**Kick-off: roll-fed label cutter**

Label converters and packing plants keep asking us for short runs of odd shapes that don't justify a cutting die. We will build them a roll-fed CO2 galvanometer laser label cutter on its own table, 40 a year. One operator loads printed stock, watches the cut and works at a screen and keyboard on the same table. Labels drop out loose, ready to collect.

**It must take**
- The printers' rolls: 175 mm wide, 190 mm across, 3 inch (76.2 mm) core, up to 5 kg.
- The plant's 75 mm extraction hose.
- One 230 V socket, 750 W at most.

**It must do**
- Cut labels up to 90 mm along the web and 130 mm across it, within 0.5 mm of the print.
- Feed at 250 mm/s or faster.
- Change its working distance under power by at least 150 mm with the guard shut, for thicker stock and other optics. Nothing may drop when power fails.
- Meet laser Class 1 (IEC 60825-1) in normal use.

**Where it stands**
- Indoors, among paper dust and adhesive; the table is wiped with solvent.
- Within 1.4 m wide, 1.7 m deep and 1.8 m high, door shut.
- Under 200 kg with a roll, for upper floors.
- Operators lean on the table with 400 N. It must stay upright under a 250 N push at its top; the floor may be drilled.

**Cost and shop**
Parts and labour should stay under €16,000. We are a small sheet-metal and machining shop. Our press brake takes 1.5 m, and no tool dearer than about €1,000 will pay back at this volume.

**Design reasoning**

**What loads the machine**

The roll weighs 49 N. The lifted head comes to about 25 kg, or 250 N, by estimate. People add 400 N on the table and 250 N at the top. Cutting adds no force, so stiffness serves only to keep beam and web in place.

**1. The web runs across the front, beyond the table's edge**

Loose labels need a chute, and this one drops 242 mm below the web. With the web 860 mm above the floor, its mouth ends at 618 mm, in front of the table, over a bin. If the web ran above the table, the same chute would raise it past 990 mm and drop labels beside the keyboard. The price is weight ahead of the front feet (decision 8).

**2. The head lies beside its column**

From the beam axis to the back of the laser source is 643 mm. Stood upright, that train would reach about 1.98 m at the top of the lift, over the 1.8 m limit. So it lies front to back.

A column behind the tail would put its rails over 800 mm from the beam. Beside the head, they are 240 mm from it sideways and 425 mm lengthwise, and the 5.4 kg source sits next to the column.

**3. Source and lens follow from the socket and the label**

A 30 W air-cooled source draws 48 V × 10 A = 480 W. Twice that would break the 750 W limit alone.

With an F 300 lens, half of a 130 mm label needs 65/300 rad = 12.4° of beam, or 6.2° of mirror, out of ±11°. F 200 would need 18.6° of beam, slant the cut more and take 100 mm of hand room. F 300 costs spot size: 4 × 0.0106 × 300/(π × 10) = 0.4 mm, so cutting is slower.

**4. A screw lifts the head**

- On a 40 mm pulley, a belt would need 250 N × 0.02 m = 5 N·m from a 2 N·m motor. A 5 mm lead ball screw needs about 0.2 N·m.
- The drive gives 1,400 N lasting. Its spring-applied 2 N·m brake holds the head about ten times over.
- Two size 20 rails carry four blocks. The sideways offset alone gives 250 N × 0.24 m = 60 N·m, or about 320 N a block over their 94 mm spread.
- The spine is 12 mm steel plate welded to a 3 mm channel. Rails and screw plates share two seats milled after welding.
- Two aluminium arms carry the 12 mm optical bed.

**5. The guard stays shut at every height**

A fixed box would need a sliding seal round the head. Instead the hood hangs on the head, and its apron laps a fixed tray. At +80 mm they still overlap by 11 mm; at -120 mm the cheeks clear the exit cover by 28 mm. That spares a finger but not a hand under a 1,400 N drive, so the lift runs only while the operator holds down a button on the feeder's front, left of the speed dial. Letting go closes the brake, and 0.1 s later the lift's driver is switched off: at 20 mm/s the head runs on by about 2 mm. The button sits where the hood is in view, but the other hand stays free and can still be crushed: a second hold button or a pressure edge must be added before release. Pleated bellows close the sides. The door folds down 181° for threading.

**6. The web is pulled, never pushed**

A push would buckle the web over the 116 × 156 mm drop opening, so the driven nip sits after the cut.

- Unwind drag is set between 0.2 and 1 N·m. On a nearly empty 84 mm core, 1 N·m is 24 N of web pull. The 40 mm rubber roller gives 1.4 N·m/0.02 m = 70 N.
- The feed motor drives through a 2:1 belt, so a full step moves the web 0.31 mm. A print-mark sensor corrects the pitch, which an encoder on the roller could not do if the web slips.
- Roll shaft, idlers and guide bars are held at the rear only, so roll and edge guides slide on from the front. The web's end is then threaded through the chamber's side slots and the nip. At its 20 mm bearing seat the roll shaft sees 49 N × 107 mm, or 7 MPa.
- Two 15 mm arms hold the feeder. About 20 kg at 293 mm gives 57 N·m: at most 44 MPa at an arm's first screw hole, where 6 mm of width is left at 36 mm of height, even if one took it all.

**7. Every beam path needs an end**

The mirrors can swing past the label. A 5 mm black-anodised mask under the hood's roof lets the whole beam reach a 110 × 150 mm field, but keeps it off the bellows. Below the web the beam lands on a 5 mm aluminium stop, bent by 12° so that reflections go to the chute's roof; near a wide label's edges it meets the chute's anodised sides first. The polycarbonate window blocks this wavelength.

**8. A hollow table, bolted at the rear**

- A 10 mm steel top would weigh 78 kg. The 1.5 mm stainless sheet weighs 12 kg, stands solvent, and lies on five 40 × 40 × 2 cross rails.
- Rails and legs are 2 mm sheet with R60 edges. Four 3 mm gussets stiffen the front rails under the overhang.
- Standing free, the machine tips at about 200 N by estimate, so the rear feet have lugs for floor bolts. The missing 50 N × 1.54 m over a 935 mm lever is 82 N, shared by two M10 bolts.

**9. Power, stops and cables**

Supplies and stepper drivers sit in the base, the mirrors' drivers in the head. Two stop buttons, door switch and key feed a two-channel relay. Its contactors cut laser, steppers and mirrors, and the brake closes. Head cables rise through a drag chain of 45 mm radius; a second loom goes forward to the feeder.

**Making 40 a year**

- *Covers, table edges, hood:* laser-cut and folded, then welded. The longest fold is 1,130 mm. Fixed covers are 1.5 mm steel; those that ride on the lift are 2 mm aluminium.
- *Table corners:* 320 a year, pressed on a simple former and ground after welding.
- *Optical blocks, arms, bearing plates:* milled from aluminium, with bores and seats reached from few sides.
- *Shafts, rollers, collars:* turned from bar. The rubber sleeve is skimmed on a mandrel, so each turn feeds the same length.
- *Bought:* source, mirrors with motors, lens, rails, screw, bellows, fans, electrics but for the input and output board.

**Assembly and service**

1. Weld, drill and coat the table; fit feet, shelf and top.
2. Bolt down base plate and spine; fit the electrics.
3. Fit lift drive, rails, carriage and arms.
4. Build the feeder as a unit and bolt it on.
5. Fit base and column covers and the lift bellows.
6. Align the optics on their bed at a clean bench, then bolt the bed to the arms.
7. Fit head covers, hood and chamber bellows. Once the hood runs true, take base lid and column cover off again, and ream and dowel spine and feeder.
8. Bolt the rear feet down, test the stops, find focus.

The base lid slides off sideways for the electrics, once screen and keyboard are moved and the lower bellows' foot is unscrewed. The head cover lifts after six screws; its two fans and lamp are then unplugged.

**Check against the brief**

- *Roll, core, hose:* met; 5 kg, 76.2 mm and 75 mm.
- *Label 90 × 130 mm:* met; the field is 110 × 150 mm.
- *Loose labels:* to be tested; the chute's last stretch slopes only 24°.
- *Feed 250 mm/s:* met at the drive's rated 300 mm/s; nip grip to be tested.
- *0.5 mm to print:* not shown. As drawn, the edge guides leave the web 0.5 mm on each side, the whole allowance; they must be set closer, then the cut tested.
- *Working distance 150 mm:* met; 190 mm between the limit switches with the guard shut, held by the brake.
- *750 W:* not shown; it could run 15 W over. Cutting takes 480 W for the laser, 60 W for the mirrors and about 75 W at 24 V. At 88% supply efficiency that is 700 W. The feed motor's driver is allowed 1.2 A at 48 V, or 65 W more; its holding current must be set to draw under 0.9 A, and the total tested. The lift's motor is off unless its button is held. The controller feeds only between cuts.
- *Class 1:* missed. The chute's mouth is open, and the direct beam lands about 50 mm inside it, within a finger's reach. Before release a closed catch bin must cover the mouth, with a safety switch in the door switch's circuit, so that taking the bin away stops the laser; each emptying then costs a stop and a reset. Stray light there is estimated at 4 to 17 mW and must be measured, as at the web slots. Still to be worked out are how the bin hangs and seals beside the waste web, which falls 116 mm from the mouth, and a way for the switch's cable. The model lacks the bin and its switch.
- *Space:* met; 1,250 wide, 1,487 deep from door to floor lugs, 1,541 high.
- *Dust, adhesive, solvent:* not shown. The head's vents lack the base fans' filters and need them, with the source's cooling worked out; adhesive build-up in the chute and solvent on the painted table edges are to be tested.
- *200 kg:* met by estimate; 155 kg by groups, 171 kg summed piece by piece with the roll.
- *400 N lean:* met by the cross rails, at 32 MPa in the drilled section against a yield of 235 MPa. The sheet springs 2 to 5 mm in the widest bay; denting is to be tested.
- *250 N push:* met only when bolted down.
- *€16,000:* not costed; parts, labour and the corner former (limit €1,000) must be priced before release. Folded sheet, steppers without encoders and an air-cooled source serve it.

The front overhang also lets the nose sag by an estimated 1.4 mm. Setting-up takes out the steady part; how far beam and print shift as the roll empties or someone leans must be worked out.

design.py (build123d, millimetres) builds the pieces and their assembly, and ends with product, the parts list, where each made piece names the folder of its shop programs. Its other words: bodies: what moves as one, the first standing still; joins: how the copies of a body hold; joints: a tree, each at 0 in the pose drawn; stops: copies that meet at the end of a range; couples: gears, screws, belts and cables; followers: pushed along until they touch; springs: their two ends; cables: drawn only; order: each copy with the way it comes from, and how far; show: about six seconds of the product at work; slings: cloth or cord fast to two bodies; carries: the load of its use; yearly: how many are made in a year; spec: the ratings, loads, sizes and flows of such a product; drives: what moves each axis; tools: tool points with their payload; tolerances: datums, sizes and fits that matter, by piece. Part 1 of 5:

FILE: design.py
"""Roll-fed CO2 galvanometer laser on its table: table, base, column, head with hood, and web feeder."""

from dataclasses import dataclass, replace
from functools import cache
from math import acos, atan2, cos, degrees, pi, radians, sin, sqrt, tan

from build123d import *


X, Y, Z = Vector(1, 0, 0), Vector(0, 1, 0), Vector(0, 0, 1)
SIDES = (-1, 1)
CUT = Mode.SUBTRACT
THIN, SHEET = 1.5, 2  # steel covers; table edges and aluminium covers
PITCH = {3: 0.5, 4: 0.7, 5: 0.8, 6: 1, 8: 1.25, 10: 1.5, 12: 1.75}
TAP_DRILL = {3: 2.5, 4: 3.3, 5: 4.2, 6: 5, 8: 6.8, 10: 8.5, 12: 10.2}
CLEARANCE = {3: 3.4, 4: 4.5, 4.8: 5.5, 5: 5.5, 6: 6.6, 8: 9, 10: 11}
CLINCH_HOLE = 5.4  # self-clinching nut M4
LEAD_IN, PRESS, SLIP = 0.5, 0.01, 0.01  # a pressed seat is over size, and one that slides under size (g6)

# ---------------------------------------------------------------- table
TABLE_W, TABLE_D, TABLE_H = 1250, 1000, 750
TABLE_R, TABLE_BAND, TABLE_LIP, WINDOW_R = 60, 100, 20, 15
FRAME_Z0, FRAME_Z1 = 4, TABLE_H - THIN
OPEN_Y = TABLE_D / 2 - TABLE_BAND
STUD_XS, STUD_INSET = (-480, 0, 480), 80
CROSS_XS, CROSS_SIZE, CROSS_WALL = (-390, -204, -18, 141, 300), 40, 2
ANCHOR_XS, ANCHOR_YS = (CROSS_XS[0], CROSS_XS[2]), (-370, -95)
SHELF_W, SHELF_D, SHELF_T, SHELF_Z = 1040, 950, 1, FRAME_Z0 + TABLE_LIP
SHELF_RAIL_XS, SHELF_RAIL_WALL = (-315, -105, 105, 315), 1.5
FOOT_X, FOOT_Y, FOOT_D, FOOT_PLATE_W, FOOT_SCREW_OFF = 500, TABLE_D / 2 - STUD_INSET, 12, 32, 30  # under the long rails
FOOT_PLATE_END = SHELF_W / 2 + 2 - FOOT_X  # just past the shelf's edge
GUSSET_T, GUSSET_SNIPE = 3, 5
FOOT_PAD, FOOT_LUG = 40, 95  # the rear pair is bolted to the floor, against a push on the column
MONITOR_AT, MONITOR_W, MONITOR_H, MONITOR_LIFT = Vector(293, -130, TABLE_H), 338, 255, 33
KEYBOARD_AT, MOUSE_AT = Vector(259, -328, TABLE_H), Vector(520, -354, TABLE_H)
MONITOR_HOLE = (335, -30)
COMPUTER_AT, COMPUTER, RIVET_NUT = Vector(CROSS_XS[-1], 150, FRAME_Z1 - CROSS_SIZE), (120, 150, 42), (6, 10)
COMPUTER_LEADS = {"24 V": -30, "USB": -16, "Monitor": -50}  # along its side
STOP_BOX, STOP_PITCH, STOP_OUTLET, TABLE_STOP_AT = (56, 40, 60), 36, 12, (84, 10)  # a boxed stop button between base and monitor
STOP_LEAD_Y = -157
HANGER_ATS = [(CROSS_XS[-1], -40), *[(CROSS_XS[2], y) for y in (COMPUTER_AT.Y + COMPUTER_LEADS["24 V"], COMPUTER_AT.Y + COMPUTER_LEADS["USB"], STOP_LEAD_Y)]]

# Datums. BASE: middle of the rail seats, on the base plate. HEAD: beam axis, on the optical bed. FEEDER: beam axis, on the web.
SPACER_H, BASE_PLATE_T = 12, 15
FLOOR = Vector(0, 0, 0)
BASE = Vector(-318, -320, TABLE_H + SPACER_H + THIN + BASE_PLATE_T)
BEAM_X, BEAM_Y, BED_Z, WEB_Z = 240, -425, 434, 82
HEAD, FEEDER = BASE + Vector(BEAM_X, BEAM_Y, BED_Z), BASE + Vector(BEAM_X, BEAM_Y, WEB_Z)

# ---------------------------------------------------------------- base
BASE_X0, BASE_X1, BASE_Z0, BASE_Z1 = -112, 350, -BASE_PLATE_T - THIN, 112
BASE_HALF, FRONT_LEAN, REAR_LEAN = 208, 27, 36
BASE_PLATE = (-107, 345, -132, 248)
LOOM_HOLE, LOOM_D, FEEDER_HOLE_X = (15, 170), 30, 285
EARTH_XS, EARTH_Y = (-25, -45, -5, 35), 200  # the inlet's own, then one for each cover
EARTH_STUDS = {  # the point on each cover's outer face, the way in, and the way that the lug points
    "Base side": ((BASE_X0, 202, 95), X, -Z), "Column cover": ((BASE_X0, 125, 150), X, -Z), "Base lid": ((70, 185, BASE_Z1), -Z, -X)}
FEEDER_HOLE_S, VENT_S, BASE_FAN_S, LID_LAP = 50, 105, 72, 26  # down the front and rear walls
LEAD_D, FRONT_LEAD = 12, (38, 69)  # a small grommet: along and down the front wall
LID_TAB, LID_TAB_T, LID_TAB_SS, LID_SIDE_AT = 17, 4, (33, 87), (218, 20)  # screws in the front wall and in the right side
LID_BAY_HALF, BRACKET_W, BRACKET_FOOT = 50, 26, 24
BASE_FAN_XS, BASE_FAN, BASE_FAN_PITCH, FAN_T, FAN_HOLE = (110, 230), 80, 71.5, 25, 4.3
INLET_AT, INLET_HOLE, INLET_PITCH, KEY_AT = (160, 55), (48, 28), 40, (225, 30)
LASER_SUPPLY, LASER_SUPPLY_AT = (41, 230, 100), (322, 78)
SCAN_SUPPLY, SCAN_SUPPLY_AT = (36, 125, 80), (280, 128)
DRIVER, DRIVER_ATS = (34, 98, 66), ((236, -20), (278, -20))
UNIT_EAR, TERMINAL_H = 10, 8
DIN_Y, DIN_X0, DIN_X1, DIN_H, MODULE_H = 158, 42, 258, 7.5, 60  # EN 60715 rail, 35 x 7.5
MODULES = {"Terminal block": (63, 20), "Breaker": (92, 36), "Control supply": (146, 70), "Safety relay": (193.5, 23), "Contactor": (215, 18), "Fuse terminal": (246, 8)}  # middle, width
BOARD_W, BOARD_D, BOARD_T, BOARD_INSET, BOARD_LIFT = 100, 70, 1.6, 4, 10
CONTROLLER_AT, IO_BOARD_AT = (160, -8), (160, 70)
SENSOR_PORTS = ["Low limit", "Home", "High limit", "Web", "Flow", "Mark"]
PORTS = {  # plugs of the input and output board
    **{name: (14 * k - 35, -27) for k, name in enumerate(SENSOR_PORTS)},
    **{name: (10 * k - 36, 27) for k, name in enumerate(("Pedal", "Brake", "Relay", "Fan A", "Fan B"))}, "Head": (17, 27), "Supply": (34, 27), "Panel": (-44, 0), "Driver": (-44, 17), "Link": (43, 0)}

# ---------------------------------------------------------------- column and lift
COLUMN_X1, COLUMN_HALF, COLUMN_Z1, COLUMN_LIP = 15, 205, 762, 47
CAP_X1, CAP_HALF, CAP_ROOT, CAP_TIP = 123, 164.5, 42, 26
CAP_Z = COLUMN_Z1 - 2 * THIN
BELLOWS_X0, BELLOWS_X1, BELLOWS_HALF, PLEAT = 16, 122, 162, 14
FRAME_W, FRAME_T, FRAME_LUG = 14, 3, 18  # steel end frames of the bellows
SOCKET_AT = (-68, 145)
SPINE_T, SPINE_HALF, SPINE_Z1, SEAT_DEPTH = 12, 110, 756, 1
SPINE_BACK = SEAT_DEPTH - SPINE_T
SPINE_WINDOWS = ((30, 120, 45), (262, 460, 45), (530, 690, 58))  # from, to, half width
SPINE_CLAMPS = ((0, 180), (0, 245), (-30, 495), (0, 708))  # holes that hold it on the mill
CHANNEL_T, CHANNEL_HALF, CHANNEL_Z1, SPINE_FOOT_T = 3, 80, 735, 12
RAIL_Y, RAIL_W, RAIL_H, RAIL_Z0, RAIL_L, RAIL_PITCH = 85, 20, 17.5, 236, 480, 60  # size 20 profile rail
BLOCK_W, BLOCK_H, BLOCK_L, BLOCK_BODY, BLOCK_HOLES, BLOCK_SPREAD = 44, 30, 77.5, 50, (32, 36), 47  # HGH20CA
SEAT_SHOULDER = RAIL_Y - RAIL_W / 2
STROKE_DOWN, STROKE_UP, LEAD = -145, 155, 5  # the column's own, without a chamber
BUFFER_POSTS = (25, 75)  # under the lower and the upper buffers, while the chamber is fitted
LIFT_DOWN, LIFT_UP = STROKE_DOWN + BUFFER_POSTS[0], STROKE_UP - BUFFER_POSTS[1]  # the cheeks stay 28 over the exit cover, and the apron laps the tray
SCREW_X, NUT_D, NUT_FLANGE, NUT_PCD = 72, 28, 48, 38  # SFU1605
CARRIAGE_T, CARRIAGE_HALF, CARRIAGE_Z0, CARRIAGE_Z1 = 15, 130, 384, 558
CARRIAGE_X1, CARRIAGE_MID = BLOCK_H + CARRIAGE_T, (CARRIAGE_Z0 + CARRIAGE_Z1) / 2
ARM_T, ARM_X1, ARM_REACH = 15, 124, 325
ARM_Y = CARRIAGE_HALF - ARM_T / 2
NUT_Z, NUT_SHELF_T, NUT_SHELF_X1 = 450, 20, 100
BUFFER_H, BUFFER_X, BUFFER_Y = 12, BLOCK_H + CARRIAGE_T / 2, 30
SENSOR_X, SENSOR_GAP, HOLDER_T, HOLDER_H = 13, 1, 10, 28  # the switches look at the steel flanks of the rear blocks as these pass
SENSOR_TRIPS = ((-1, LIFT_DOWN + 5), (1, LIFT_UP - 35), (1, LIFT_UP - 5))  # block and lift: low limit, home, high limit
SENSOR_ZS = [CARRIAGE_MID + side * (BLOCK_SPREAD + BLOCK_BODY / 2) + lift for side, lift in SENSOR_TRIPS]
END_X1, END_HALF, END_EAR, END_NOTCH, END_SCREW_Y, END_PLATE_T, THRUST_T = 102, 40, 25, 8, 87, 12, 25
THRUST_Z1, TOP_PLATE_Z = CARRIAGE_Z0 + STROKE_DOWN - BUFFER_H, CARRIAGE_Z1 + STROKE_UP + BUFFER_H
THRUST_PROUD = 0.2  # the bearings stand out of their block, so the retainer clamps them
THRUST_FACE = THRUST_Z1 + THRUST_PROUD
MOTOR_Z, COUPLING_Z, RETAINER, RETAINER_T = 148, 158, 44, 3
NEMA_23, MOTOR_PITCH, MOTOR_PILOT, MOTOR_FLANGE, MOTOR_HOLE = 57, 47.14, 38.1, 5, 5.1
CHAIN_R, CHAIN_LOOP_Z, CHAIN_FIXED_Z, CHAIN_MOVING_Z, CHAIN_H, CHAIN_W = 45, 395, 520, 500, 20, 25

# ---------------------------------------------------------------- head
HEAD_HALF, HEAD_Z0, HEAD_Z1 = 110, -52, 128
NOSE_TIP, NOSE_TOP, CHIN_Y, TAIL_TOP, TAIL_FOOT = (-157, 7), -119, 42, 815, 739
NOSE_R, TIP_R, TAIL_R = 45, 20, 40
VENT_YS, VENT_ZS, VENT_PITCH, VENT_ROW, VENT_SLOT, VENT_COUNTS = (68, 518), (103, -27), 22, 7, (12, 3), (6, 6, 6, 5, 4, 3, 1, 1)
LAMP_S = 52  # down the nose
TAB_YS, TAB, TAB_T = (60, 275, 684), 18, 5
POST_X, POST_D, PAN_GAP = 78, 10, 0.8  # posts carry the pan beside the end tabs
BED_HALF, BED_Y0, BED_Y1, BED_T, BED_SCREW_X, BED_DOWEL_X = 85, -68, 697, 12, 74, 50
DOWEL_SLOT = (8, 5.03)
BEAM_Z, MIRROR_GAP, MIRROR_SWING = 40, 16, 11  # 10 mm aperture
LASER_W, LASER_H, LASER_Y0, LASER_Y1 = 93, 92, 290, 643
SCAN_HALF, SCAN_H, SCAN_ROOM, SCAN_ROOM_H, GALVO_D = 55, 74, 60, 53, 22
GALVO_X_OFF, GALVO_Y_OFF, GALVO_L = 14, 22, 44  # from the beam to the motor's face
CLAMP_X0, CLAMP_X1, CLAMP_HALF, CLAMP_T, CLAMP_SLIT = -22, 32, 17, 10, 3  # from the motor's axis
CLAMP_SCREW_X, CLAMP_FIX_X, CLAMP_FIX_Y = -16.5, 24, 11
RING_SPIGOT, RING_PCD, RING_T, RING_SKIRT, LENS_THREAD = 94, 106, 12, 54, 85  # M85 x 1 lens
COMBINER_Y, COMBINER, COMBINER_H, CELL_D, POINTER_D = 150, 50, 64, 25, 12
CELL_FLAT, PLATE_SHIFT = 11.5, 1  # the combiner's 2 mm plate, at 45 degrees, moves the beam aside by 1
LASER_X = -MIRROR_GAP - PLATE_SHIFT
EXPANDER_D, EXPANDER_THREAD, TUBE_D, TUBE_BORE, TUBE_SPIGOT = 30, 22, 22, 16, 20  # M22 x 0.75
SERVO, SERVO_ATS = (34, 64, 52), ((-65, 110), (-65, 215))
JUNCTION, JUNCTION_AT = (30, 40, 24), (22, 250)
HEAD_FAN, HEAD_FAN_PITCH, HEAD_FAN_X, HEAD_FAN_Z, HEAD_FAN_YS = 120, 105, 58, 63, (420, 615)  # blow on the laser's fins
TAIL_FAN, TAIL_FAN_PITCH, TAIL_FAN_X, TAIL_FAN_S = 92, 82.5, 47, 115  # draw fresh air in at the flanks' vents
SHROUD_D, SHROUD_SCREW_Z = 130, -59
SHROUD_ANGLES, SHROUD_SEAM, SHROUD_PLAY, LEAD_HOLE = (90, 210, 330), 0.8, 1, (-40, 100)

# ---------------------------------------------------------------- hood, from the head's datum
ROOF_Z, ROOF_Y1, EAVE_Z, CHEEK_Y = -104, 149, -131, -121
DOOR_TOP, DOOR_KNEE, DOOR_Z0 = (-160, -104), (-207, -243), -288
APRON_Y, APRON_Z0, APRON_Z1 = -198, -435, -270
HINGE_CRANK, DOOR_SWING = 1.5, 181  # the pin stands forward of the leaves' middle, so the door folds right down and its knee rests on the apron
HINGE_X, HINGE_L, HINGE_D = 62, 62, 7
HINGE_AT = (APRON_Y - HINGE_D / 2 - HINGE_CRANK, -292)
WINDOW_W, WINDOW_S, PANE_T, PANE_LAP = 180, (12, 136), 3, 5
SWITCH_S, SWITCH_IN = 58, 21  # down the door, and behind it
DOOR_GRIP = (50, 8)  # a finger's hold on the top edge
CURTAIN_HALF, CURTAIN_Y0, CURTAIN_Y1, CURTAIN_PLEAT = 104, -132, 140, 29
MASK, MASK_T, MASK_STUDS, MASK_OPENING = 140, 5, 116, (56, 82)  # passes the whole beam to a field of 110 x 150

# ---------------------------------------------------------------- feeder
WEB_W, WEB_T, WEB_DROP = 175, 0.2, (246, -130)
ROLL_AT, ROLL_D, CORE_D, CORE_OD = (-306, 98), 190, 76.2, 84  # 3 inch core
CONE_ANGLE, CONE_BED = 10, 2  # the hubs' cones bed this far into the card
UNWIND_D, UNWIND_Y0, HOUSING_D, HOUSING_PILOT, HOUSING_Y1 = 28, -175, 54, 50, 165
IDLER_D, IDLER_ATS, IDLER_Y0, IDLER_Y1 = 28, ((-215, -30), (-140, 14)), -132, 95
PINCH_AXLE_D, PINCH_BORE, IDLER_AXLE_D, IDLER_BORE, SLEEVE_BORE, TIE_D = 14, 18, 18, 22, 12.1, 16
CIRCLIP_GROOVE, CIRCLIP_W = 14.3, 1.1  # DIN 471 for a 15 shaft
PLATE_Y, PLATE_T, PLATE_Z1 = 105, 10, 71
PLATE_BACK = PLATE_Y + PLATE_T
EXIT_X0, EXIT_X1, EXIT_Y0, EXIT_Y1, EXIT_Z0, EXIT_Z1, EXIT_R = 114, 220, -145, 205, -88, 73, 40
EXIT_SEAM_Z, EXIT_SEAM, OUTLET_Z1 = -11, 0.5, 20
STITCH, STITCH_XS, STITCH_YS = 10, (120, 155), (-122, 115, 185)  # lugs that bridge the seam, welded from inside
PLATE_X1, PLATE_Z0 = EXIT_X1 - 6, EXIT_Z0 + THIN
ROLLER_D, ROLLER_CORE, ROLLER_HALF, NIP_X, PINCH_D = 40, 25, 90, 184, 30
ROLLER_AT, PINCH_AT = (NIP_X, -ROLLER_D / 2), (NIP_X, PINCH_D / 2)
CAM_AT, CAM_D, CAM_FLAT, KNOB_D, KNOB_L, LEVER_L = (158, 20), 14, 4, 32, 18, 40
CAM_GAP, LEVER_D, LEVER_SINK = 1, 6, 8  # the rocker clears the flat, so the springs press the web alone
WAVE_SPRING, WAVE_GAP = (15.8, 11, 0.2), 1.2  # outside, bore, strip
BUTTON_ATS, LIFT_BUTTON_AT, DIAL_AT = ((144, 50), (180, 50)), (144, -52), (178, -52)  # the lift runs only while its button is held
TIE_ATS, TIE_SINK, ROCKER_Y, ROCKER_T = ((130, 46), (198, -68)), 4, 92, 6  # the first is the rocker's pivot
SPRING_X, SPRING_Z, SPRING_L, SPRING_POCKET, SPRING_BAR = 176, 36, 26, 10.8, (146, 186, 56, 68)
BELT_PITCH, BELT_W, BELT_Y, BELT_CENTRES, PULLEY_TEETH = 5, 15, 120.5, 66.3, (16, 32)  # HTD 255-5M
FEED_MOTOR_DROP, BELT_SLACKEN = 35, 3
FEED_MOTOR_AT = (NIP_X - sqrt(BELT_CENTRES**2 - FEED_MOTOR_DROP**2), ROLLER_AT[1] - FEED_MOTOR_DROP)
FEEDER_ARM_XS, FEEDER_ARM_H, FEEDER_ARM_Y1, FEEDER_ARM_TAIL = (-100, 80), 62, 372, 36
BAR_X, BAR_W, BAR_H, GUIDE_X, GUIDE_D, COLLAR_D, COLLAR_W = 64, 12, 40, 86, 16, 28, 10
GRID_T, DROP = 3, (2 * BAR_X - BAR_W, 156)  # the cutting plate, and its opening
STOP_T, STOP_W, STOP_LEGS = 5, 164, (94, 110)  # the beam stop, with its upper and its lower leg
STOP_S, STOP_BEND, STOP_R = 100, 12, 8  # its bend: how far down the chute, angle and inner radius
BAR_Z1, GUIDE_Z = -WEB_T - GRID_T, -WEB_T - GUIDE_D / 2
CHUTE_HALF, CHUTE_X = 85, BAR_X + BAR_W / 2
CHUTE_FLOOR, CHUTE_ROOF = ((-CHUTE_X, -86), (55, -208), (130, -242)), ((CHUTE_X, -130), (130, -190))
CHUTE_Z1, CHUTE_SCREW_Z = -12, -24
TRAY_Y0, TRAY_Z1, WEB_SLOT = -192, 8, 7  # inside the apron; the web passes between the tray's walls and the deck's skirts
BRIDGE_X0, BRIDGE_X1, BRIDGE_Z, BRIDGE_HALF, BRIDGE_LIP = 112, 216, -1.5, 100, (102, -5)
BRIDGE_FLANGE, BRIDGE_WINDOW = (118, 166, -21), 26  # from, to, foot
DECK_STOP_AT, DECK_STOP_Y = (-CURTAIN_HALF - STOP_BOX[0] / 2, 52), -70  # a second stop button, between roll and hood
FUME_AT, FUME_Y, FLANGE_T, SPIGOT_D, SPIGOT_L = (0, 28), 165, 3, 75, 130  # smoke leaves just over the web, to a 75 hose
PROBE_ATS = {"Mark sensor": (128, 12), "Web sensor": (-118, -12), "Flow sensor": (44, 60)}
PANEL_LEAD, MOTOR_LEAD = (202, 42), (180, -66)  # cable holes
GUARD_X, GUARD_LEAD, GUARD_HOLE = 104, (172, 42), 16  # the exit back's wing shuts the belt in, and three cables fill its grommet

BEARINGS = {"6000": (10, 26, 8), "6001": (12, 28, 8), "7001": (12, 28, 8), "6004": (20, 42, 12), "6801": (12, 21, 5), "6802": (15, 24, 5)}


# ---------------------------------------------------------------- slanted faces
def slope(top, foot, x=0):
    """The plane of a wall that runs from top to foot, both (y, z): its x is the product's, its y runs down the wall."""
    run = Vector(0, foot[0] - top[0], foot[1] - top[1]).normalized()
    return Plane((x, *top), x_dir=X, z_dir=X.cross(run))


def yz(plane, down, out=0):
    point = plane.from_local_coords((0, down, out))
    return point.Y, point.Z


BASE_H = BASE_Z1 - BASE_Z0
FRONT_FOOT, REAR_FOOT = -BASE_HALF + BASE_H * tan(radians(FRONT_LEAN)), BASE_HALF + BASE_H * tan(radians(REAR_LEAN))
FRONT_WALL = slope((-BASE_HALF, BASE_Z1), (FRONT_FOOT, BASE_Z0))  # normal inward
REAR_WALL = slope((BASE_HALF, BASE_Z1), (REAR_FOOT, BASE_Z0))  # normal outward
NOSE, CHIN, DOOR = slope((NOSE_TOP, HEAD_Z1), NOSE_TIP), slope(NOSE_TIP, (CHIN_Y, HEAD_Z0)), slope(DOOR_TOP, DOOR_KNEE)  # normals inward
TAIL = slope((TAIL_TOP, HEAD_Z1), (TAIL_FOOT, HEAD_Z0))  # normal outward
STOP_WAY = Vector(CHUTE_FLOOR[1][0] - CHUTE_FLOOR[0][0], 0, CHUTE_FLOOR[1][1] - CHUTE_FLOOR[0][1]).normalized()
STOP_LEG_WAY = STOP_WAY.rotate(Axis.Y, -STOP_BEND)
BEAM_STOP = Plane(Vector(CHUTE_FLOOR[0][0], 0, CHUTE_FLOOR[0][1]) + STOP_WAY * STOP_S, x_dir=STOP_WAY, z_dir=STOP_WAY.cross(Y))
CLAMP_PLANES = [Plane((-MIRROR_GAP, 0, SCAN_H), x_dir=X, z_dir=Z), Plane((0, -SCAN_HALF, BEAM_Z), x_dir=X, z_dir=-Y)]  # on the scan block's top and front


@dataclass(frozen=True)
class Screws:
    """Like screws at points of one datum; way is the side that their heads face."""

    name: str
    standard: str
    d: float
    length: float
    datum: Vector
    way: Vector
    points: list
    ways: tuple = ()

    def seats(self, sink=0):
        ways = self.ways or [self.way] * len(self.points)
        return [Location(Plane(Vector(point) - way * sink, z_dir=way)) for point, way in zip(self.points, ways)]

    def seen_from(self, datum):
        return replace(self, datum=datum, points=[Vector(point) + self.datum - datum for point in self.points])

    def names(self):
        return each(self.name, len(self.points))

    def ordered_as(self):
        return f"{self.standard} {'M' * (self.standard != TAPPING)}{self.d}x{self.length}"


def each(name, count):
    return [f"{name}-{k + 1}" for k in range(count)]


def square(pitch, other=None):
    return [(u * pitch / 2, v * (other or pitch) / 2) for u in SIDES for v in SIDES]


def circle(diameter, angles):
    return [(diameter / 2 * cos(radians(a)), diameter / 2 * sin(radians(a))) for a in angles]


def ears(size, at):
    return [(at[0], at[1] + side * (size[1] + UNIT_EAR) / 2) for side in SIDES]


CAP, BUTTON, SET, TAPPING = "ISO4762", "ISO7380", "ISO4026", "TAPPING"
ANCHORS = [(x, y) for x in ANCHOR_XS for y in ANCHOR_YS]
FEET = [(u * FOOT_X, v * FOOT_Y) for u, v in ((1, 1), (-1, 1), (-1, -1), (1, -1))]
UPPER_GUSSET_XS = [x - (CROSS_SIZE - CROSS_WALL) / 2 for x in ANCHOR_XS]  # in line with a wall of each cross rail that carries the base
LOWER_GUSSET_XS = [side * (FOOT_X + FOOT_PLATE_END + GUSSET_T / 2) for side in SIDES]  # against the front foot plates
STUDS = [(x, side * (TABLE_D / 2 - STUD_INSET)) for side in SIDES for x in STUD_XS]
BOARD_HOLES = square(BOARD_W - 2 * BOARD_INSET, BOARD_D - 2 * BOARD_INSET)
BOARD_POSTS = [(x + u, y + v) for x, y in (CONTROLLER_AT, IO_BOARD_AT) for u, v in BOARD_HOLES]
UNITS = [(LASER_SUPPLY, LASER_SUPPLY_AT), (SCAN_SUPPLY, SCAN_SUPPLY_AT), *((DRIVER, at) for at in DRIVER_ATS)]
RAIL_HOLES = [RAIL_PITCH / 2 + k * RAIL_PITCH for k in range(RAIL_L // RAIL_PITCH)]
BLOCKS = [(u * RAIL_Y, CARRIAGE_MID + v * BLOCK_SPREAD) for v in SIDES for u in SIDES]
NUT_HOLES = circle(NUT_PCD, (45, 90, 135, 225, 270, 315))
BED_ARMS = [side * ARM_Y - BEAM_Y for side in SIDES]
TABS = [(side * (HEAD_HALF - SHEET - TAB / 2), y) for side in SIDES for y in TAB_YS]
POSTS = [(side * POST_X, y) for side in SIDES for y in (TAB_YS[0], TAB_YS[-1])]
LASER_FEET = [(0, 40), (-30, 320), (30, 320)]  # shimmed to aim the beam; the shims are left out
SHROUD_WAYS = [Vector(u, v, 0) for u, v in circle(2, SHROUD_ANGLES)]
COLLARS = [(u * GUIDE_X, v * (WEB_W + COLLAR_W + 1) / 2) for v in SIDES[::-1] for u in SIDES]
HUB_Y = WEB_W / 2 + 12
PULLEY_Y, PULLEY_FLAT = BELT_Y + BELT_W / 2, 5
KNOB_Y = EXIT_Y0 - 2 - KNOB_L / 2
CURTAIN_Z = PLATE_Z1 + THIN
SPINE_DOWELS = [(-66, side * 100) for side in SIDES]  # reamed with the base plate, once the hood runs true
FEEDER_DOWEL_Y = FEEDER_ARM_Y1 - 38  # likewise, one in each arm
FEEDER_DOWELS = [(BEAM_X + x, BEAM_Y + FEEDER_DOWEL_Y) for x in FEEDER_ARM_XS]

SHELF_SCREWS = Screws("Shelf screw", BUTTON, 4, 8, FLOOR, Z, [(u, v, SHELF_Z + SHELF_T) for u, v in square(2 * (FOOT_X - FOOT_SCREW_OFF), 2 * FOOT_Y)])
ANCHOR_SCREWS = Screws("Anchor screw", CAP, 10, 30, FLOOR, -Z, [(x, y, FRAME_Z1 - CROSS_WALL) for x, y in ANCHORS])
COMPUTER_SCREWS = Screws("Computer screw", BUTTON, 4, 12, FLOOR, -Z, [(x, y, COMPUTER_AT.Z - SHEET) for x, y in ears(COMPUTER, tuple(COMPUTER_AT))])
TABLE_STOP_SCREWS = Screws("Table stop screw", BUTTON, 4, 8, FLOOR, -Z, [(TABLE_STOP_AT[0] + side * STOP_PITCH / 2, TABLE_STOP_AT[1], FRAME_Z1) for side in SIDES])
FOOT_SCREWS = Screws("Spine screw", CAP, 10, 25, BASE, Z, [(x, side * 100, SPINE_FOOT_T) for x in (-92, -40, 20) for side in SIDES])
UNIT_SCREWS = Screws("Unit screw", CAP, 4, 10, BASE, Z, [(x, y, SHEET) for unit in UNITS for x, y in ears(*unit)])
DIN_SCREWS = Screws("Mounting rail screw", BUTTON, 4, 8, BASE, Z, [(x, DIN_Y, 1) for x in (DIN_X0 + 5, DIN_X1 - 5)])
EARTH_SCREWS = Screws("Earth screw", CAP, 4, 10, BASE, Z, [(x, EARTH_Y, 1) for x in EARTH_XS])
BOARD_SCREWS = Screws("Board screw", CAP, 3, 6, BASE, Z, [(x, y, BOARD_LIFT + BOARD_T) for x, y in BOARD_POSTS])
BASE_FAN_SCREWS = Screws("Base fan screw", TAPPING, 4.8, 9.5, BASE, REAR_WALL.z_dir, [REAR_WALL.from_local_coords((x + u, BASE_FAN_S + v, -THIN)) for x in BASE_FAN_XS for u, v in square(BASE_FAN_PITCH)])
INLET_SCREWS = Screws("Inlet screw", BUTTON, 4, 8, BASE, -X, [(BASE_X0 - 3, INLET_AT[0], INLET_AT[1] + side * INLET_PITCH / 2) for side in SIDES])
LID_SCREWS = Screws("Lid screw", BUTTON, 4, 8, BASE, Z, [(x, 17 - BASE_HALF, BASE_Z1) for x in (170, 300)])
LAP_SCREWS = Screws("Lid rear screw", BUTTON, 4, 8, BASE, REAR_WALL.z_dir, [REAR_WALL.from_local_coords((x, 16, 0)) for x in (40, 320)])
LID_TAB_SCREWS = Screws("Lid front screw", BUTTON, 4, 8, BASE, -FRONT_WALL.z_dir, [FRONT_WALL.from_local_coords((BASE_X1 - THIN - LID_TAB / 2, s, 0)) for s in LID_TAB_SS])
LID_SIDE_SCREWS = Screws("Lid side screw", BUTTON, 4, 8, BASE, X, [(BASE_X1, *LID_SIDE_AT)])
LID_BRACKET_SCREWS = Screws("Lid bracket screw", BUTTON, 4, 8, BASE, Z, [(BASE_X1 - BRACKET_FOOT + 7, LID_SIDE_AT[0] + side * 6, THIN) for side in SIDES])
BELLOWS_FOOT_SCREWS = Screws("Bellows foot screw", BUTTON, 4, 8, BASE, Z, [(BELLOWS_X1 + FRAME_LUG / 2, side * 70, BASE_Z1 + FRAME_T) for side in SIDES])
COLUMN_SCREWS = Screws("Column screw", BUTTON, 4, 8, BASE, -X, [(BASE_X0, y, 425 + z) for y, z in square(100, 540)])
CAP_SCREWS = Screws("Cap screw", BUTTON, 4, 8, BASE, X, [(SEAT_DEPTH + THIN, side * 50, 746) for side in SIDES])
RAIL_SCREWS = Screws("Rail screw", CAP, 5, 16, BASE, X, [(9, side * RAIL_Y, RAIL_Z0 + z) for side in SIDES for z in RAIL_HOLES])
HOLDER_SCREWS = Screws("Switch holder screw", CAP, 4, 16, BASE, Y, [(SPINE_BACK / 2, SPINE_HALF + HOLDER_T, z + side * HOLDER_H / 4) for z in SENSOR_ZS for side in SIDES])
MOTOR_PLATE_SCREWS = Screws("Motor plate screw", CAP, 6, 35, BASE, X, [(END_EAR, side * END_SCREW_Y, MOTOR_Z + END_PLATE_T / 2) for side in SIDES])
THRUST_SCREWS = Screws("Thrust block screw", CAP, 8, 35, BASE, X, [(END_EAR, side * END_SCREW_Y, THRUST_Z1 - THRUST_T / 2) for side in SIDES])
TOP_PLATE_SCREWS = Screws("Top plate screw", CAP, 6, 35, BASE, X, [(END_EAR, side * END_SCREW_Y, TOP_PLATE_Z + END_PLATE_T / 2) for side in SIDES])
LIFT_MOTOR_SCREWS = Screws("Lift motor screw", CAP, 5, 16, BASE, -Z, [(SCREW_X + u, v, MOTOR_Z - MOTOR_FLANGE) for u, v in square(MOTOR_PITCH)])
RETAINER_SCREWS = Screws("Retainer screw", CAP, 4, 10, BASE, Z, [(SCREW_X + u, v, THRUST_FACE + RETAINER_T) for u, v in square(RETAINER - 12)])
BLOCK_SCREWS = Screws("Block screw", CAP, 5, 20, BASE, X, [(CARRIAGE_X1, y + u, z + v) for y, z in BLOCKS for u, v in square(*BLOCK_HOLES)])
ARM_SCREWS = Screws("Arm screw", CAP, 6, 30, BASE, -X, [(BLOCK_H, side * ARM_Y, CARRIAGE_MID + z) for side in SIDES for z in (-62, 10, 62)])
SHELF_END_SCREWS = Screws("Nut shelf screw", CAP, 6, 30, BASE, Y, [(x, side * CARRIAGE_HALF, NUT_Z + NUT_SHELF_T / 2) for side in SIDES for x in (57, 89)], (-Y, -Y, Y, Y))
NUT_SCREWS = Screws("Ball nut screw", CAP, 5, 20, BASE, -Z, [(SCREW_X + u, v, NUT_Z - 10) for u, v in NUT_HOLES])
FRAME_SCREWS = Screws("Bellows frame screw, thread lock", BUTTON, 4, 10, BASE, Z, [(x, side * ARM_Y, z) for z in (CARRIAGE_Z0 - SHEET, CARRIAGE_Z1 + SHEET) for side in SIDES for x in (76, 98)], (*[-Z] * 4, *[Z] * 4))
BELLOWS_SCREWS = Screws("Bellows screw, thread lock", BUTTON, 4, 6, BASE, Z, [(BELLOWS_X1 - FRAME_W / 2, side * 70, z) for z in (CARRIAGE_Z0, CARRIAGE_Z1) for side in SIDES], (Z, Z, -Z, -Z))
CHAIN_FOOT_SCREWS = Screws("Chain foot screw", BUTTON, 4, 10, BASE, X, [(SEAT_DEPTH + 4, 26, CHAIN_FIXED_Z - z) for z in (8, 24)])
CHAIN_END_SCREWS = Screws("Chain end screw", CAP, 4, 20, BASE, X, [(CARRIAGE_X1, -26, CHAIN_MOVING_Z - z) for z in (8, 24)])
BED_SCREWS = Screws("Bed screw", CAP, 6, 25, HEAD, Z, [(side * BED_SCREW_X, y, 0) for y in BED_ARMS for side in SIDES])
LASER_SCREWS = Screws("Laser screw", CAP, 6, 20, HEAD, -Z, [(LASER_X + x, LASER_Y0 + y, -BED_T) for x, y in LASER_FEET])
COMBINER_SCREWS = Screws("Combiner screw", CAP, 5, 20, HEAD, -Z, [(side * 17 - MIRROR_GAP, COMBINER_Y + side * 17, -BED_T) for side in SIDES])
RING_SCREWS = Screws("Lens ring screw", CAP, 5, 35, HEAD, -Z, [(x, y, -BED_T - RING_T) for x, y in circle(RING_PCD, (45, 135, 225, 315))])
GALVO_SCREWS = Screws("Galvanometer screw, thread lock", CAP, 4, 20, HEAD, Z, [plane.from_local_coords((CLAMP_FIX_X, side * CLAMP_FIX_Y, CLAMP_T)) for plane in CLAMP_PLANES for side in SIDES], (Z, Z, -Y, -Y))
CLAMP_SCREWS = Screws("Galvanometer clamp screw", CAP, 4, 30, HEAD, Y, [plane.from_local_coords((CLAMP_SCREW_X, CLAMP_HALF, CLAMP_T / 2)) for plane in CLAMP_PLANES], (Y, Z))
OPTIC_SCREWS = Screws("Optic set screw", SET, 4, 10, HEAD, Z, [(-MIRROR_GAP - CELL_FLAT - 10, COMBINER_Y, COMBINER_H - 8), (19 - MIRROR_GAP, COMBINER_Y, BEAM_Z + POINTER_D / 2 + 10)], (-X, Z))
SERVO_SCREWS = Screws("Head unit screw, thread lock", CAP, 4, 10, HEAD, Z, [(x, y, SHEET) for unit in (*((SERVO, at) for at in SERVO_ATS), (JUNCTION, JUNCTION_AT)) for x, y in ears(*unit)])
BRACKET_SCREWS = Screws("Fan bracket screw, thread lock", CAP, 4, 10, HEAD, Z, [(HEAD_FAN_X - 16, y + side * 35, SHEET) for y in HEAD_FAN_YS for side in SIDES])
HEAD_FAN_SCREWS = Screws("Head fan screw", TAPPING, 4.8, 9.5, HEAD, -X, [(HEAD_FAN_X - SHEET, y + u, HEAD_FAN_Z + v) for y in HEAD_FAN_YS for u, v in square(HEAD_FAN_PITCH)])
PAN_SCREWS = Screws("Pan screw, thread lock", BUTTON, 4, 10, HEAD, -Z, [*[(side * POST_X, y, HEAD_Z0) for y in BED_ARMS for side in SIDES], *[(x, y, HEAD_Z0) for x, y in POSTS]])
POST_SCREWS = Screws("Pan post screw", CAP, 4, 20, HEAD, Z, [(x, y, 0) for x, y in POSTS])
TAIL_FAN_SCREWS = Screws("Tail fan screw", TAPPING, 4.8, 9.5, HEAD, TAIL.z_dir, [TAIL.from_local_coords((side * TAIL_FAN_X + u, TAIL_FAN_S + v, 0)) for side in SIDES for u, v in square(TAIL_FAN_PITCH)])
COVER_SCREWS = Screws("Head cover screw, thread lock", BUTTON, 4, 8, HEAD, -Z, [(x, y, HEAD_Z0) for x, y in TABS])
SHROUD_SCREWS = Screws("Shroud screw", BUTTON, 4, 8, HEAD, Z, [way * SHROUD_D / 2 + Z * SHROUD_SCREW_Z for way in SHROUD_WAYS], tuple(SHROUD_WAYS))
SWITCH_SCREWS = Screws("Door switch screw", BUTTON, 4, 10, HEAD, -X, [DOOR.from_local_coords((-HEAD_HALF, SWITCH_S + side * 11, SWITCH_IN)) for side in SIDES])
ROOF_SCREWS = Screws("Roof screw", BUTTON, 4, 6, HEAD, Z, [(0, CURTAIN_Y0 - FRAME_W / 2, ROOF_Z)])
EAVE_SCREWS = Screws("Eave screw", BUTTON, 4, 6, HEAD, Y, [(side * 60, ROOF_Y1, ROOF_Z - 15) for side in SIDES])
FEEDER_SCREWS = Screws("Feeder screw", CAP, 8, 50, FEEDER, Z, [(x, FEEDER_ARM_Y1 - y, FEEDER_ARM_TAIL - WEB_Z) for x in FEEDER_ARM_XS for y in (14, 62)])
BACK_PLATE_SCREWS = Screws("Back plate screw", CAP, 6, 25, FEEDER, -Y, [(x, PLATE_Y, z - WEB_Z) for x in FEEDER_ARM_XS for z in (11, FEEDER_ARM_H - 11)])
BAR_SCREWS = Screws("Plate bar screw", CAP, 5, 20, FEEDER, Y, [(side * BAR_X, PLATE_BACK, BAR_Z1 - z) for side in SIDES for z in (16, 33)])
GUIDE_SCREWS = Screws("Guide bar screw", CAP, 8, 25, FEEDER, Y, [(side * GUIDE_X, PLATE_BACK, GUIDE_Z) for side in SIDES])
IDLER_SCREWS = Screws("Idler screw", CAP, 8, 20, FEEDER, Y, [(x, PLATE_BACK, z) for x, z in IDLER_ATS])
TIE_SCREWS = Screws("Tie bar screw", BUTTON, 6, 16, FEEDER, Y, [(x, side * PLATE_BACK, z) for side in SIDES for x, z in TIE_ATS], (-Y, -Y, Y, Y))
SPRING_BAR_SCREWS = Screws("Spring bar screw", BUTTON, 5, 20, FEEDER, Y, [(SPRING_BAR[0] + x, side * PLATE_BACK, sum(SPRING_BAR[2:]) / 2) for side in SIDES for x in (6, 18)], (-Y, -Y, Y, Y))
FEED_MOTOR_SCREWS = Screws("Feed motor screw, thread lock", BUTTON, 5, 25, FEEDER, Y, [(FEED_MOTOR_AT[0] + u, PLATE_BACK, FEED_MOTOR_AT[1] + v) for u, v in square(MOTOR_PITCH)])
PULLEY_SCREWS = Screws("Pulley set screw, thread lock", SET, 4, 6, FEEDER, Z, [(FEED_MOTOR_AT[0], PULLEY_Y, FEED_MOTOR_AT[1] + 9.5), (NIP_X, PULLEY_Y, ROLLER_AT[1] + 11)])
HOUSING_SCREWS = Screws("Unwind housing screw", CAP, 5, 16, FEEDER, Y, [(ROLL_AT[0] + u, PLATE_BACK + 8, ROLL_AT[1] + v) for u, v in circle(64, (90, 210, 330))])
HUB_SCREWS = Screws("Hub set screw", SET, 5, 8, FEEDER, Z, [(ROLL_AT[0], side * HUB_Y, ROLL_AT[1] + UNWIND_D / 2 + 8) for side in SIDES])
KNOB_SCREWS = Screws("Knob set screw, thread lock", SET, 5, 8, FEEDER, Z, [(CAM_AT[0], KNOB_Y, CAM_AT[1] + CAM_FLAT + 8)])
CUTTING_SCREWS = Screws("Cutting plate screw", BUTTON, 4, 10, FEEDER, Z, [(x, y, -WEB_T) for x, y in square(2 * BAR_X, 190)])
CHUTE_SCREWS = Screws("Chute screw", BUTTON, 4, 10, FEEDER, X, [(x, y, CHUTE_SCREW_Z) for x, y in square(2 * (CHUTE_X + SHEET), 100)], (-X, -X, X, X))
STOP_SCREWS = Screws("Beam stop screw", BUTTON, 4, 6, FEEDER, -BEAM_STOP.z_dir, [BEAM_STOP.from_local_coords((-STOP_LEGS[0] / 2, side * 60, -SHEET)) for side in SIDES])
DECK_SCREWS = Screws("Deck screw", BUTTON, 4, 10, FEEDER, Z, [(x, PLATE_Y + PLATE_T / 2 - 1, CURTAIN_Z) for x in (-85, -60, 60, 85)])
CURTAIN_SCREWS = Screws("Chamber bellows screw", BUTTON, 4, 8, FEEDER, Z, [(side * 60, CURTAIN_Y1 + FRAME_LUG - 5, CURTAIN_Z + FRAME_T) for side in SIDES])
DECK_STOP_SCREWS = Screws("Deck stop screw", BUTTON, 4, 8, FEEDER, X, [(THIN - CURTAIN_HALF, DECK_STOP_Y + (STOP_BOX[2] + side * STOP_PITCH) / 2, DECK_STOP_AT[1]) for side in SIDES])
BRIDGE_SCREWS = Screws("Web bridge screw", BUTTON, 4, 16, FEEDER, Y, [(x, side * PLATE_BACK, BRIDGE_FLANGE[2] + 8) for side in SIDES for x in (BRIDGE_FLANGE[0] + 10, BRIDGE_FLANGE[1] - 10)], (-Y, -Y, Y, Y))
FLANGE_SCREWS = Screws("Fume flange screw", CAP, 4, 10, FEEDER, Y, [(FUME_AT[0] + side * 48, PLATE_BACK + FLANGE_T, FUME_AT[1]) for side in SIDES])
EXIT_SCREWS = Screws("Exit cover screw", BUTTON, 4, 10, FEEDER, -Z, [(164, side * (PLATE_Y + PLATE_T / 2), EXIT_Z0) for side in SIDES])
EXIT_BACK_SCREWS = Screws("Exit back screw", BUTTON, 4, 8, FEEDER, -Z, [(x, EXIT_Y1 - 14, EXIT_Z0) for x in (130, 200)])


# ---------------------------------------------------------------- sketches and features
def outline(*corners):
    """A polygon; a corner given as (u, v, radius) is rounded."""
    with BuildSketch() as sketch:
        Polygon(*[corner[:2] for corner in corners], align=None)
        for u, v, radius in (corner for corner in corners if len(corner) == 3 and corner[2]):
            fillet(sketch.vertices().sort_by_distance((u, v, 0))[0], radius)
    return sketch.sketch


def rectangle(u0, u1, v0, v1, radius=0):
    return outline((u0, v0, radius), (u1, v0, radius), (u1, v1, radius), (u0, v1, radius))


def slots(length, width, places, angle=0):
    with BuildSketch() as sketch:
        with Locations(*places):
            SlotOverall(length, width, rotation=angle)
    return sketch.sketch


def beside(path, distance):
    """The corners of an open path, moved to its left."""
    runs = [(Vector(b[:2]) - Vector(a[:2])).normalized() for a, b in zip(path, path[1:])]
    lefts = [Z.cross(run) for run in (runs[0], *runs, runs[-1])]
    moved = [Vector(point[:2]) + (a + b) * distance / (1 + a.dot(b)) for point, a, b in zip(path, lefts, lefts[1:])]
    return [(point.X, point.Y) for point in moved]


def folded(thickness, *path):
    """Section of a bent sheet that lies left of the path. A corner's third number is its inner radius, else one thickness."""
    near, far = [point[:2] for point in path], beside(path, thickness)
    for k in range(1, len(path) - 1):
        a, b, c = (Vector(point[:2]) for point in path[k - 1 : k + 2])
        inner = path[k][2] if len(path[k]) == 3 else thickness
        radii = (inner + thickness, inner) if (b - a).cross(c - b).Z > 0 else (inner, inner + thickness)
        near[k], far[k] = (*near[k], radii[0]), (*far[k], radii[1])
    return outline(*near, *far[::-1])


def prism(sketch, across, start, end, mode=Mode.ADD):
    """Extrudes a sketch along "x" (drawn in y, z), "y" (in x, z), "z" (in x, y) or the normal of a plane."""
    plane, way = {"x": (Plane.YZ, X), "y": (Plane.XZ, Y), "z": (Plane.XY, Z)}[across] if isinstance(across, str) else (across, across.z_dir)
    extrude(Location(way * start) * plane.location * sketch, end - start, dir=way, mode=mode)


def block(x0, x1, y0, y1, z0, z1, mode=Mode.ADD):
    with Locations((x0, y0, z0)):
        Box(x1 - x0, y1 - y0, z1 - z0, align=Align.MIN, mode=mode)


def pins(diameter, length, way, *points, mode=Mode.ADD):
    with Locations(*[Location(Plane(Vector(point), z_dir=way)) for point in points]):
        Cylinder(diameter / 2, length, align=(Align.CENTER, Align.CENTER, Align.MIN), mode=mode)


def bores(diameter, depth, way, *points):
    pins(diameter, depth, way, *points, mode=CUT)


def sockets(diameter, depth, way, *points):
    """Bores with a lead-in."""
    bores(diameter, depth, way, *points)
    with Locations(*[Location(Plane(Vector(point), z_dir=way)) for point in points]):
        Cone(diameter / 2 + LEAD_IN, diameter / 2, LEAD_IN, align=(Align.CENTER, Align.CENTER, Align.MIN), mode=CUT)


def spun(*profile, mode=Mode.ADD):
    """Revolves a profile of (diameter, z) about Z."""
    revolve(Plane.XZ * outline(*[(point[0] / 2, *point[1:]) for point in profile]), Axis.Z, mode=mode)


def drilled(seats, diameter, depth):
    with Locations(*seats):
        Cylinder(diameter / 2, depth, align=(Align.CENTER, Align.CENTER, Align.MAX), mode=CUT)


def clearance(*patterns):
    for screws in patterns:
        drilled(screws.seats(-1), CLEARANCE[screws.d], screws.length + 1)


def tapped(*patterns, beyond=9):
    """Tapped right through."""
    for screws in patterns:
        drilled(screws.seats(), screws.d, screws.length + beyond)


def blind_thread(seats, d, reach):
    """Tapped past a screw's tip at reach, and drilled deeper."""
    drilled(seats, d, reach + round(2 * PITCH[d]))
    drilled(seats, TAP_DRILL[d], reach + round(2 * PITCH[d]) + round(3 * PITCH[d]))


def tapped_blind(*patterns):
    for screws in patterns:
        blind_thread(screws.seats(), screws.d, screws.length)


def set_screw_holes(screws, outside):
    """Tapped from outside to the screw's tip, and a little into the bore."""
    drilled(screws.seats(-outside), screws.d, screws.length + outside + 2)


def clinch_holes(*patterns):
    for screws in patterns:
        drilled(screws.seats(), CLINCH_HOLE, screws.length)


def stud_hole(cover):
    point, way, _ = EARTH_STUDS[cover]
    bores(4, THIN, way, point)


def grille(plane, x, down, radius, thickness):
    """A round field of slots before a fan, in a wall that lies behind the plane."""
    for k in range(-(radius // 8), radius // 8 + 1):
        prism(slots(round(2 * sqrt(radius**2 - (8 * k) ** 2)), 5, [(x + 8 * k, down)], 90), plane, -thickness, 0, CUT)


def at_y(y, *places):
    return [(x, y, z) for x, z in places]


def at_z(z, *places):
    return [(x, y, z) for x, y in places]


# ---------------------------------------------------------------- table
def table_edge(length):
    """A rolled edge with a lip on each band. Its ends are mitred, and carry half of each window's round corner."""
    end, tip = length / 2, TABLE_BAND + WINDOW_R * (1 - sqrt(0.5))
    lip_end, bend = end - TABLE_BAND - WINDOW_R - 3, TABLE_BAND - 2 * SHEET
    with BuildSketch() as trim:
        half = [(end - TABLE_R, TABLE_R), (end - tip, tip), (end - TABLE_BAND - WINDOW_R, TABLE_BAND + WINDOW_R), (end - TABLE_BAND - WINDOW_R, bend - 2), (lip_end, bend - 2), (lip_end, bend)]
        Polygon((end, TABLE_R), *half, (0, bend), (0, 2 * TABLE_BAND), (end, 2 * TABLE_BAND), align=None)
        with Locations(half[2]):
            Circle(WINDOW_R)
        mirror(about=Plane.YZ)
    with BuildPart() as part:
        prism(folded(SHEET, (0, tip + 1), (0, 0, TABLE_R - SHEET), (tip + 1, 0)), "x", TABLE_R - end, end - TABLE_R)
        prism(trim.sketch, "y", 0, SHEET, CUT)
        prism(trim.sketch, "z", 0, SHEET, CUT)
        prism(folded(SHEET, (TABLE_LIP, TABLE_BAND), (0, TABLE_BAND), (0, bend - 1)), "x", -lip_end, lip_end)
        prism(folded(SHEET, (bend - 1, 0), (TABLE_BAND, 0), (TABLE_BAND, TABLE_LIP)), "x", -lip_end, lip_end)
    return part.part


def make_long_rail():
    """All four are alike: the upper pair takes the top's studs, the lower pair the feet."""
    with BuildPart() as part:
        add(table_edge(TABLE_W))
        bores(CLEARANCE[5], SHEET, Z, *[(x, STUD_INSET, 0) for x in STUD_XS])
        bores(FOOT_D + 2, SHEET, Z, *[(side * FOOT_X, STUD_INSET, 0) for side in SIDES])
    return part.part


def make_short_rail():
    return table_edge(TABLE_D)


def make_leg():
    return table_edge(FRAME_Z1 - FRAME_Z0)


def three_arcs(to_corner, to_side):
    with BuildSketch() as sketch:
        with BuildLine():
            for angle in (0, 120, 240):
                start, end = circle(2 * to_corner, (angle, angle + 120))
                ThreePointArc(start, *circle(2 * to_side, [angle + 60]), end)
        make_face()
    return sketch.sketch


def make_table_corner():
    """An eighth of a ball, crown up. Trimmed along its axis, it leaves a vee for the weld."""
    inner = TABLE_R - SHEET
    with BuildPart() as part:
        Sphere(TABLE_R, rotation=(0, 90, 0))
        Sphere(inner, rotation=(0, 90, 0), mode=CUT)
        prism(three_arcs(inner * sqrt(2 / 3), inner * sqrt(1 / 3)), "z", 0, TABLE_R + 1, Mode.INTERSECT)
    return part.part

def box_tube(size, wall):
    with BuildPart() as part:
        prism(rectangle(-size / 2, size / 2, -size, 0, 2 * wall), "y", -OPEN_Y, OPEN_Y)
        prism(rectangle(wall - size / 2, size / 2 - wall, wall - size, -wall, wall), "y", -OPEN_Y, OPEN_Y, CUT)
    return part.part


def make_cross_rail():
    with BuildPart() as part:
        add(box_tube(CROSS_SIZE, CROSS_WALL))
        bores(CLEARANCE[10], CROSS_WALL, -Z, *[(0, y, 0) for y in ANCHOR_YS])
        bores(20, CROSS_WALL, Z, *[(0, y, -CROSS_SIZE) for y in ANCHOR_YS])
        bores(RIVET_NUT[0], CROSS_WALL, Z, *at_z(-CROSS_SIZE, *ears(COMPUTER, (0, COMPUTER_AT.Y))))
    return part.part


def make_shelf_rail():
    return box_tube(TABLE_LIP, SHELF_RAIL_WALL)


FOOT_PLATE_T = TABLE_LIP - SHEET


def make_foot_plate():
    """Flat bar, welded into the lower rail."""
    with BuildPart() as part:
        block(-FOOT_SCREW_OFF - 10, FOOT_PLATE_END, -FOOT_PLATE_W / 2, FOOT_PLATE_W / 2, -FOOT_PLATE_T, 0)
        bores(FOOT_D, FOOT_PLATE_T, -Z, (0, 0, 0))
        blind_thread([Location((-FOOT_SCREW_OFF, 0, SHELF_T))], SHELF_SCREWS.d, SHELF_SCREWS.length)
    return part.part


def make_rail_gusset():
    """Stands across the inside of a front rail, and ties its flat flange to its upright band. It is sniped to clear the lips' bends."""
    lip, snipe = TABLE_BAND - SHEET, GUSSET_SNIPE
    half = [(lip - snipe, SHEET), (lip, SHEET + snipe), (lip, TABLE_LIP)]
    with BuildPart() as part:
        prism(outline((SHEET, SHEET, TABLE_R - SHEET), *half, *[(z, y) for y, z in half[::-1]]), "x", -GUSSET_T / 2, GUSSET_T / 2)
    return part.part


def make_table_top():
    x, y = TABLE_W / 2 - TABLE_R, TABLE_D / 2 - TABLE_R
    with BuildPart() as part:
        prism(rectangle(-x, x, -y, y, 3), "z", 0, THIN)
        bores(5, THIN, Z, *at_z(0, *STUDS))
        bores(CLEARANCE[10], THIN, Z, *at_z(0, *ANCHORS))
        bores(LOOM_D, THIN, Z, *at_z(0, MONITOR_HOLE, (BASE.X + LOOM_HOLE[0], BASE.Y + LOOM_HOLE[1])))
        bores(STOP_OUTLET + 0.5, THIN, Z, *at_z(0, TABLE_STOP_AT))
        clearance(TABLE_STOP_SCREWS.seen_from(Z * FRAME_Z1))
    return part.part


def make_shelf():
    with BuildPart() as part:
        prism(rectangle(-SHELF_W / 2, SHELF_W / 2, -SHELF_D / 2, SHELF_D / 2, 10), "z", 0, SHELF_T)
        bores(8, SHELF_T, Z, *at_z(0, *FEET))  # for the key that sets the feet
        clearance(SHELF_SCREWS.seen_from(Z * SHELF_Z))
    return part.part


# ---------------------------------------------------------------- base
def bush(outside, bore, length):
    with BuildPart() as part:
        spun((bore, 0), (outside, 0), (outside, length), (bore, length))
    return part.part


def make_base_spacer():
    return bush(30, CLEARANCE[10], SPACER_H)


def base_profile(top):
    drop = BASE_Z1 - top
    return outline((drop * tan(radians(FRONT_LEAN)) - BASE_HALF, top), (FRONT_FOOT, BASE_Z0, 3), (REAR_FOOT, BASE_Z0, 3), (BASE_HALF + drop * tan(radians(REAR_LEAN)), top))


def make_base_tub():
    """Front wall, floor and rear wall."""
    ledge, rear_foot = BASE_Z1 - THIN, REAR_FOOT - THIN / cos(radians(REAR_LEAN))
    front_top = THIN * tan(radians(FRONT_LEAN)) - BASE_HALF
    with BuildPart() as part:
        prism(folded(THIN, (front_top + 26, ledge), (front_top, ledge), (FRONT_FOOT, BASE_Z0), (rear_foot, BASE_Z0), yz(REAR_WALL, 4, -THIN)), "x", BASE_X0 + THIN, BASE_X1 - THIN)
        block(BASE_X1 - 5, BASE_X1, front_top + 8, front_top + 26, ledge - THIN, ledge, CUT)
        prism(rectangle(BASE_X1 - 5, BASE_X1, -5, 8), FRONT_WALL, -1, 12, CUT)
        for x in FEEDER_ARM_XS:
            prism(rectangle(BEAM_X + x - ARM_T / 2 - 1, BEAM_X + x + ARM_T / 2 + 1, 53, 128, 1), FRONT_WALL, -1, 3, CUT)
        prism(slots(36, 5, [(160 + 10 * k, VENT_S) for k in range(15)], 90), FRONT_WALL, -1, 3, CUT)
        bores(LOOM_D, 3, FRONT_WALL.z_dir, FRONT_WALL.from_local_coords((FEEDER_HOLE_X, FEEDER_HOLE_S, -1)))
        bores(LEAD_D, 3, FRONT_WALL.z_dir, FRONT_WALL.from_local_coords((*FRONT_LEAD, -1)))
        for x in BASE_FAN_XS:
            grille(REAR_WALL, x, BASE_FAN_S, 37, 4)
        bores(LOOM_D, THIN, Z, (*LOOM_HOLE, BASE_Z0))
        clearance(ANCHOR_SCREWS.seen_from(BASE), BASE_FAN_SCREWS, LID_TAB_SCREWS)
        clinch_holes(LID_SCREWS, LAP_SCREWS)
    return part.part


def make_base_side():
    (y, z), (width, height) = INLET_AT, INLET_HOLE
    with BuildPart() as part:
        prism(base_profile(BASE_Z1 - THIN), "x", BASE_X0, BASE_X0 + THIN)
        prism(rectangle(y - width / 2, y + width / 2, z - height / 2, z + height / 2, 1), "x", BASE_X0, BASE_X0 + THIN, CUT)
        bores(19.2, THIN, X, (BASE_X0, *KEY_AT))
        clinch_holes(INLET_SCREWS)
        stud_hole("Base side")
    return part.part


def make_base_lid():
    """Top and right side, with a lap over the rear wall and a bay for the lift motor."""
    left, knee, rear = COLUMN_X1 + 0.5, BASE_Z1 - 4, BASE_HALF - 2
    with BuildPart() as part:
        prism(folded(THIN, (BASE_X1, knee - 1), (BASE_X1, BASE_Z1, 2.5), (left, BASE_Z1)), "y", 2 - BASE_HALF, rear)
        prism(base_profile(knee), "x", BASE_X1 - THIN, BASE_X1)
        prism(folded(THIN, yz(REAR_WALL, LID_LAP), (BASE_HALF, BASE_Z1), (rear - 1, BASE_Z1)), "x", left, BASE_X1 - 6)
        prism(rectangle(0, BELLOWS_X1 - PLEAT - 2, -LID_BAY_HALF, LID_BAY_HALF, 5), "z", knee, BASE_Z1, CUT)
        clearance(LID_SCREWS, LAP_SCREWS, LID_SIDE_SCREWS)
        clinch_holes(BELLOWS_FOOT_SCREWS)
        stud_hole("Base lid")
    return part.part


def make_lid_tab():
    with BuildPart() as part:
        block(-LID_TAB / 2, LID_TAB / 2, -LID_TAB / 2, LID_TAB / 2, 0, LID_TAB_T)
        bores(4, LID_TAB_T, Z, (0, 0, 0))
    return part.part


def make_lid_bracket():
    (y, z), side = LID_SIDE_AT, BASE_X1 - THIN
    with BuildPart() as part:
        prism(folded(THIN, (BASE_X1 - BRACKET_FOOT, 0), (side, 0), (side, z + 9)), "y", y - BRACKET_W / 2, y + BRACKET_W / 2)
        clearance(LID_BRACKET_SCREWS)
        clinch_holes(LID_SIDE_SCREWS)
    return part.part


def make_base_plate():
    """The earth screws' seats and threads are masked for anodising, and stay bare."""
    with BuildPart() as part:
        prism(rectangle(*BASE_PLATE, 8), "z", -BASE_PLATE_T, 0)
        bores(LOOM_D + 12, BASE_PLATE_T, -Z, (*LOOM_HOLE, 0))
        sockets(6, BASE_PLATE_T, -Z, *at_z(0, *SPINE_DOWELS, *FEEDER_DOWELS))
        tapped(ANCHOR_SCREWS.seen_from(BASE), FOOT_SCREWS, FEEDER_SCREWS.seen_from(BASE))
        tapped_blind(UNIT_SCREWS, DIN_SCREWS, EARTH_SCREWS, LID_BRACKET_SCREWS)
        blind_thread([Location(post) for post in BOARD_POSTS], 3, 6)
    return part.part


def make_io_board():
    with BuildPart() as part:
        prism(rectangle(-BOARD_W / 2, BOARD_W / 2, -BOARD_D / 2, BOARD_D / 2), "z", 0, BOARD_T)
        bores(3.2, BOARD_T, Z, *at_z(0, *BOARD_HOLES))
    return part.part
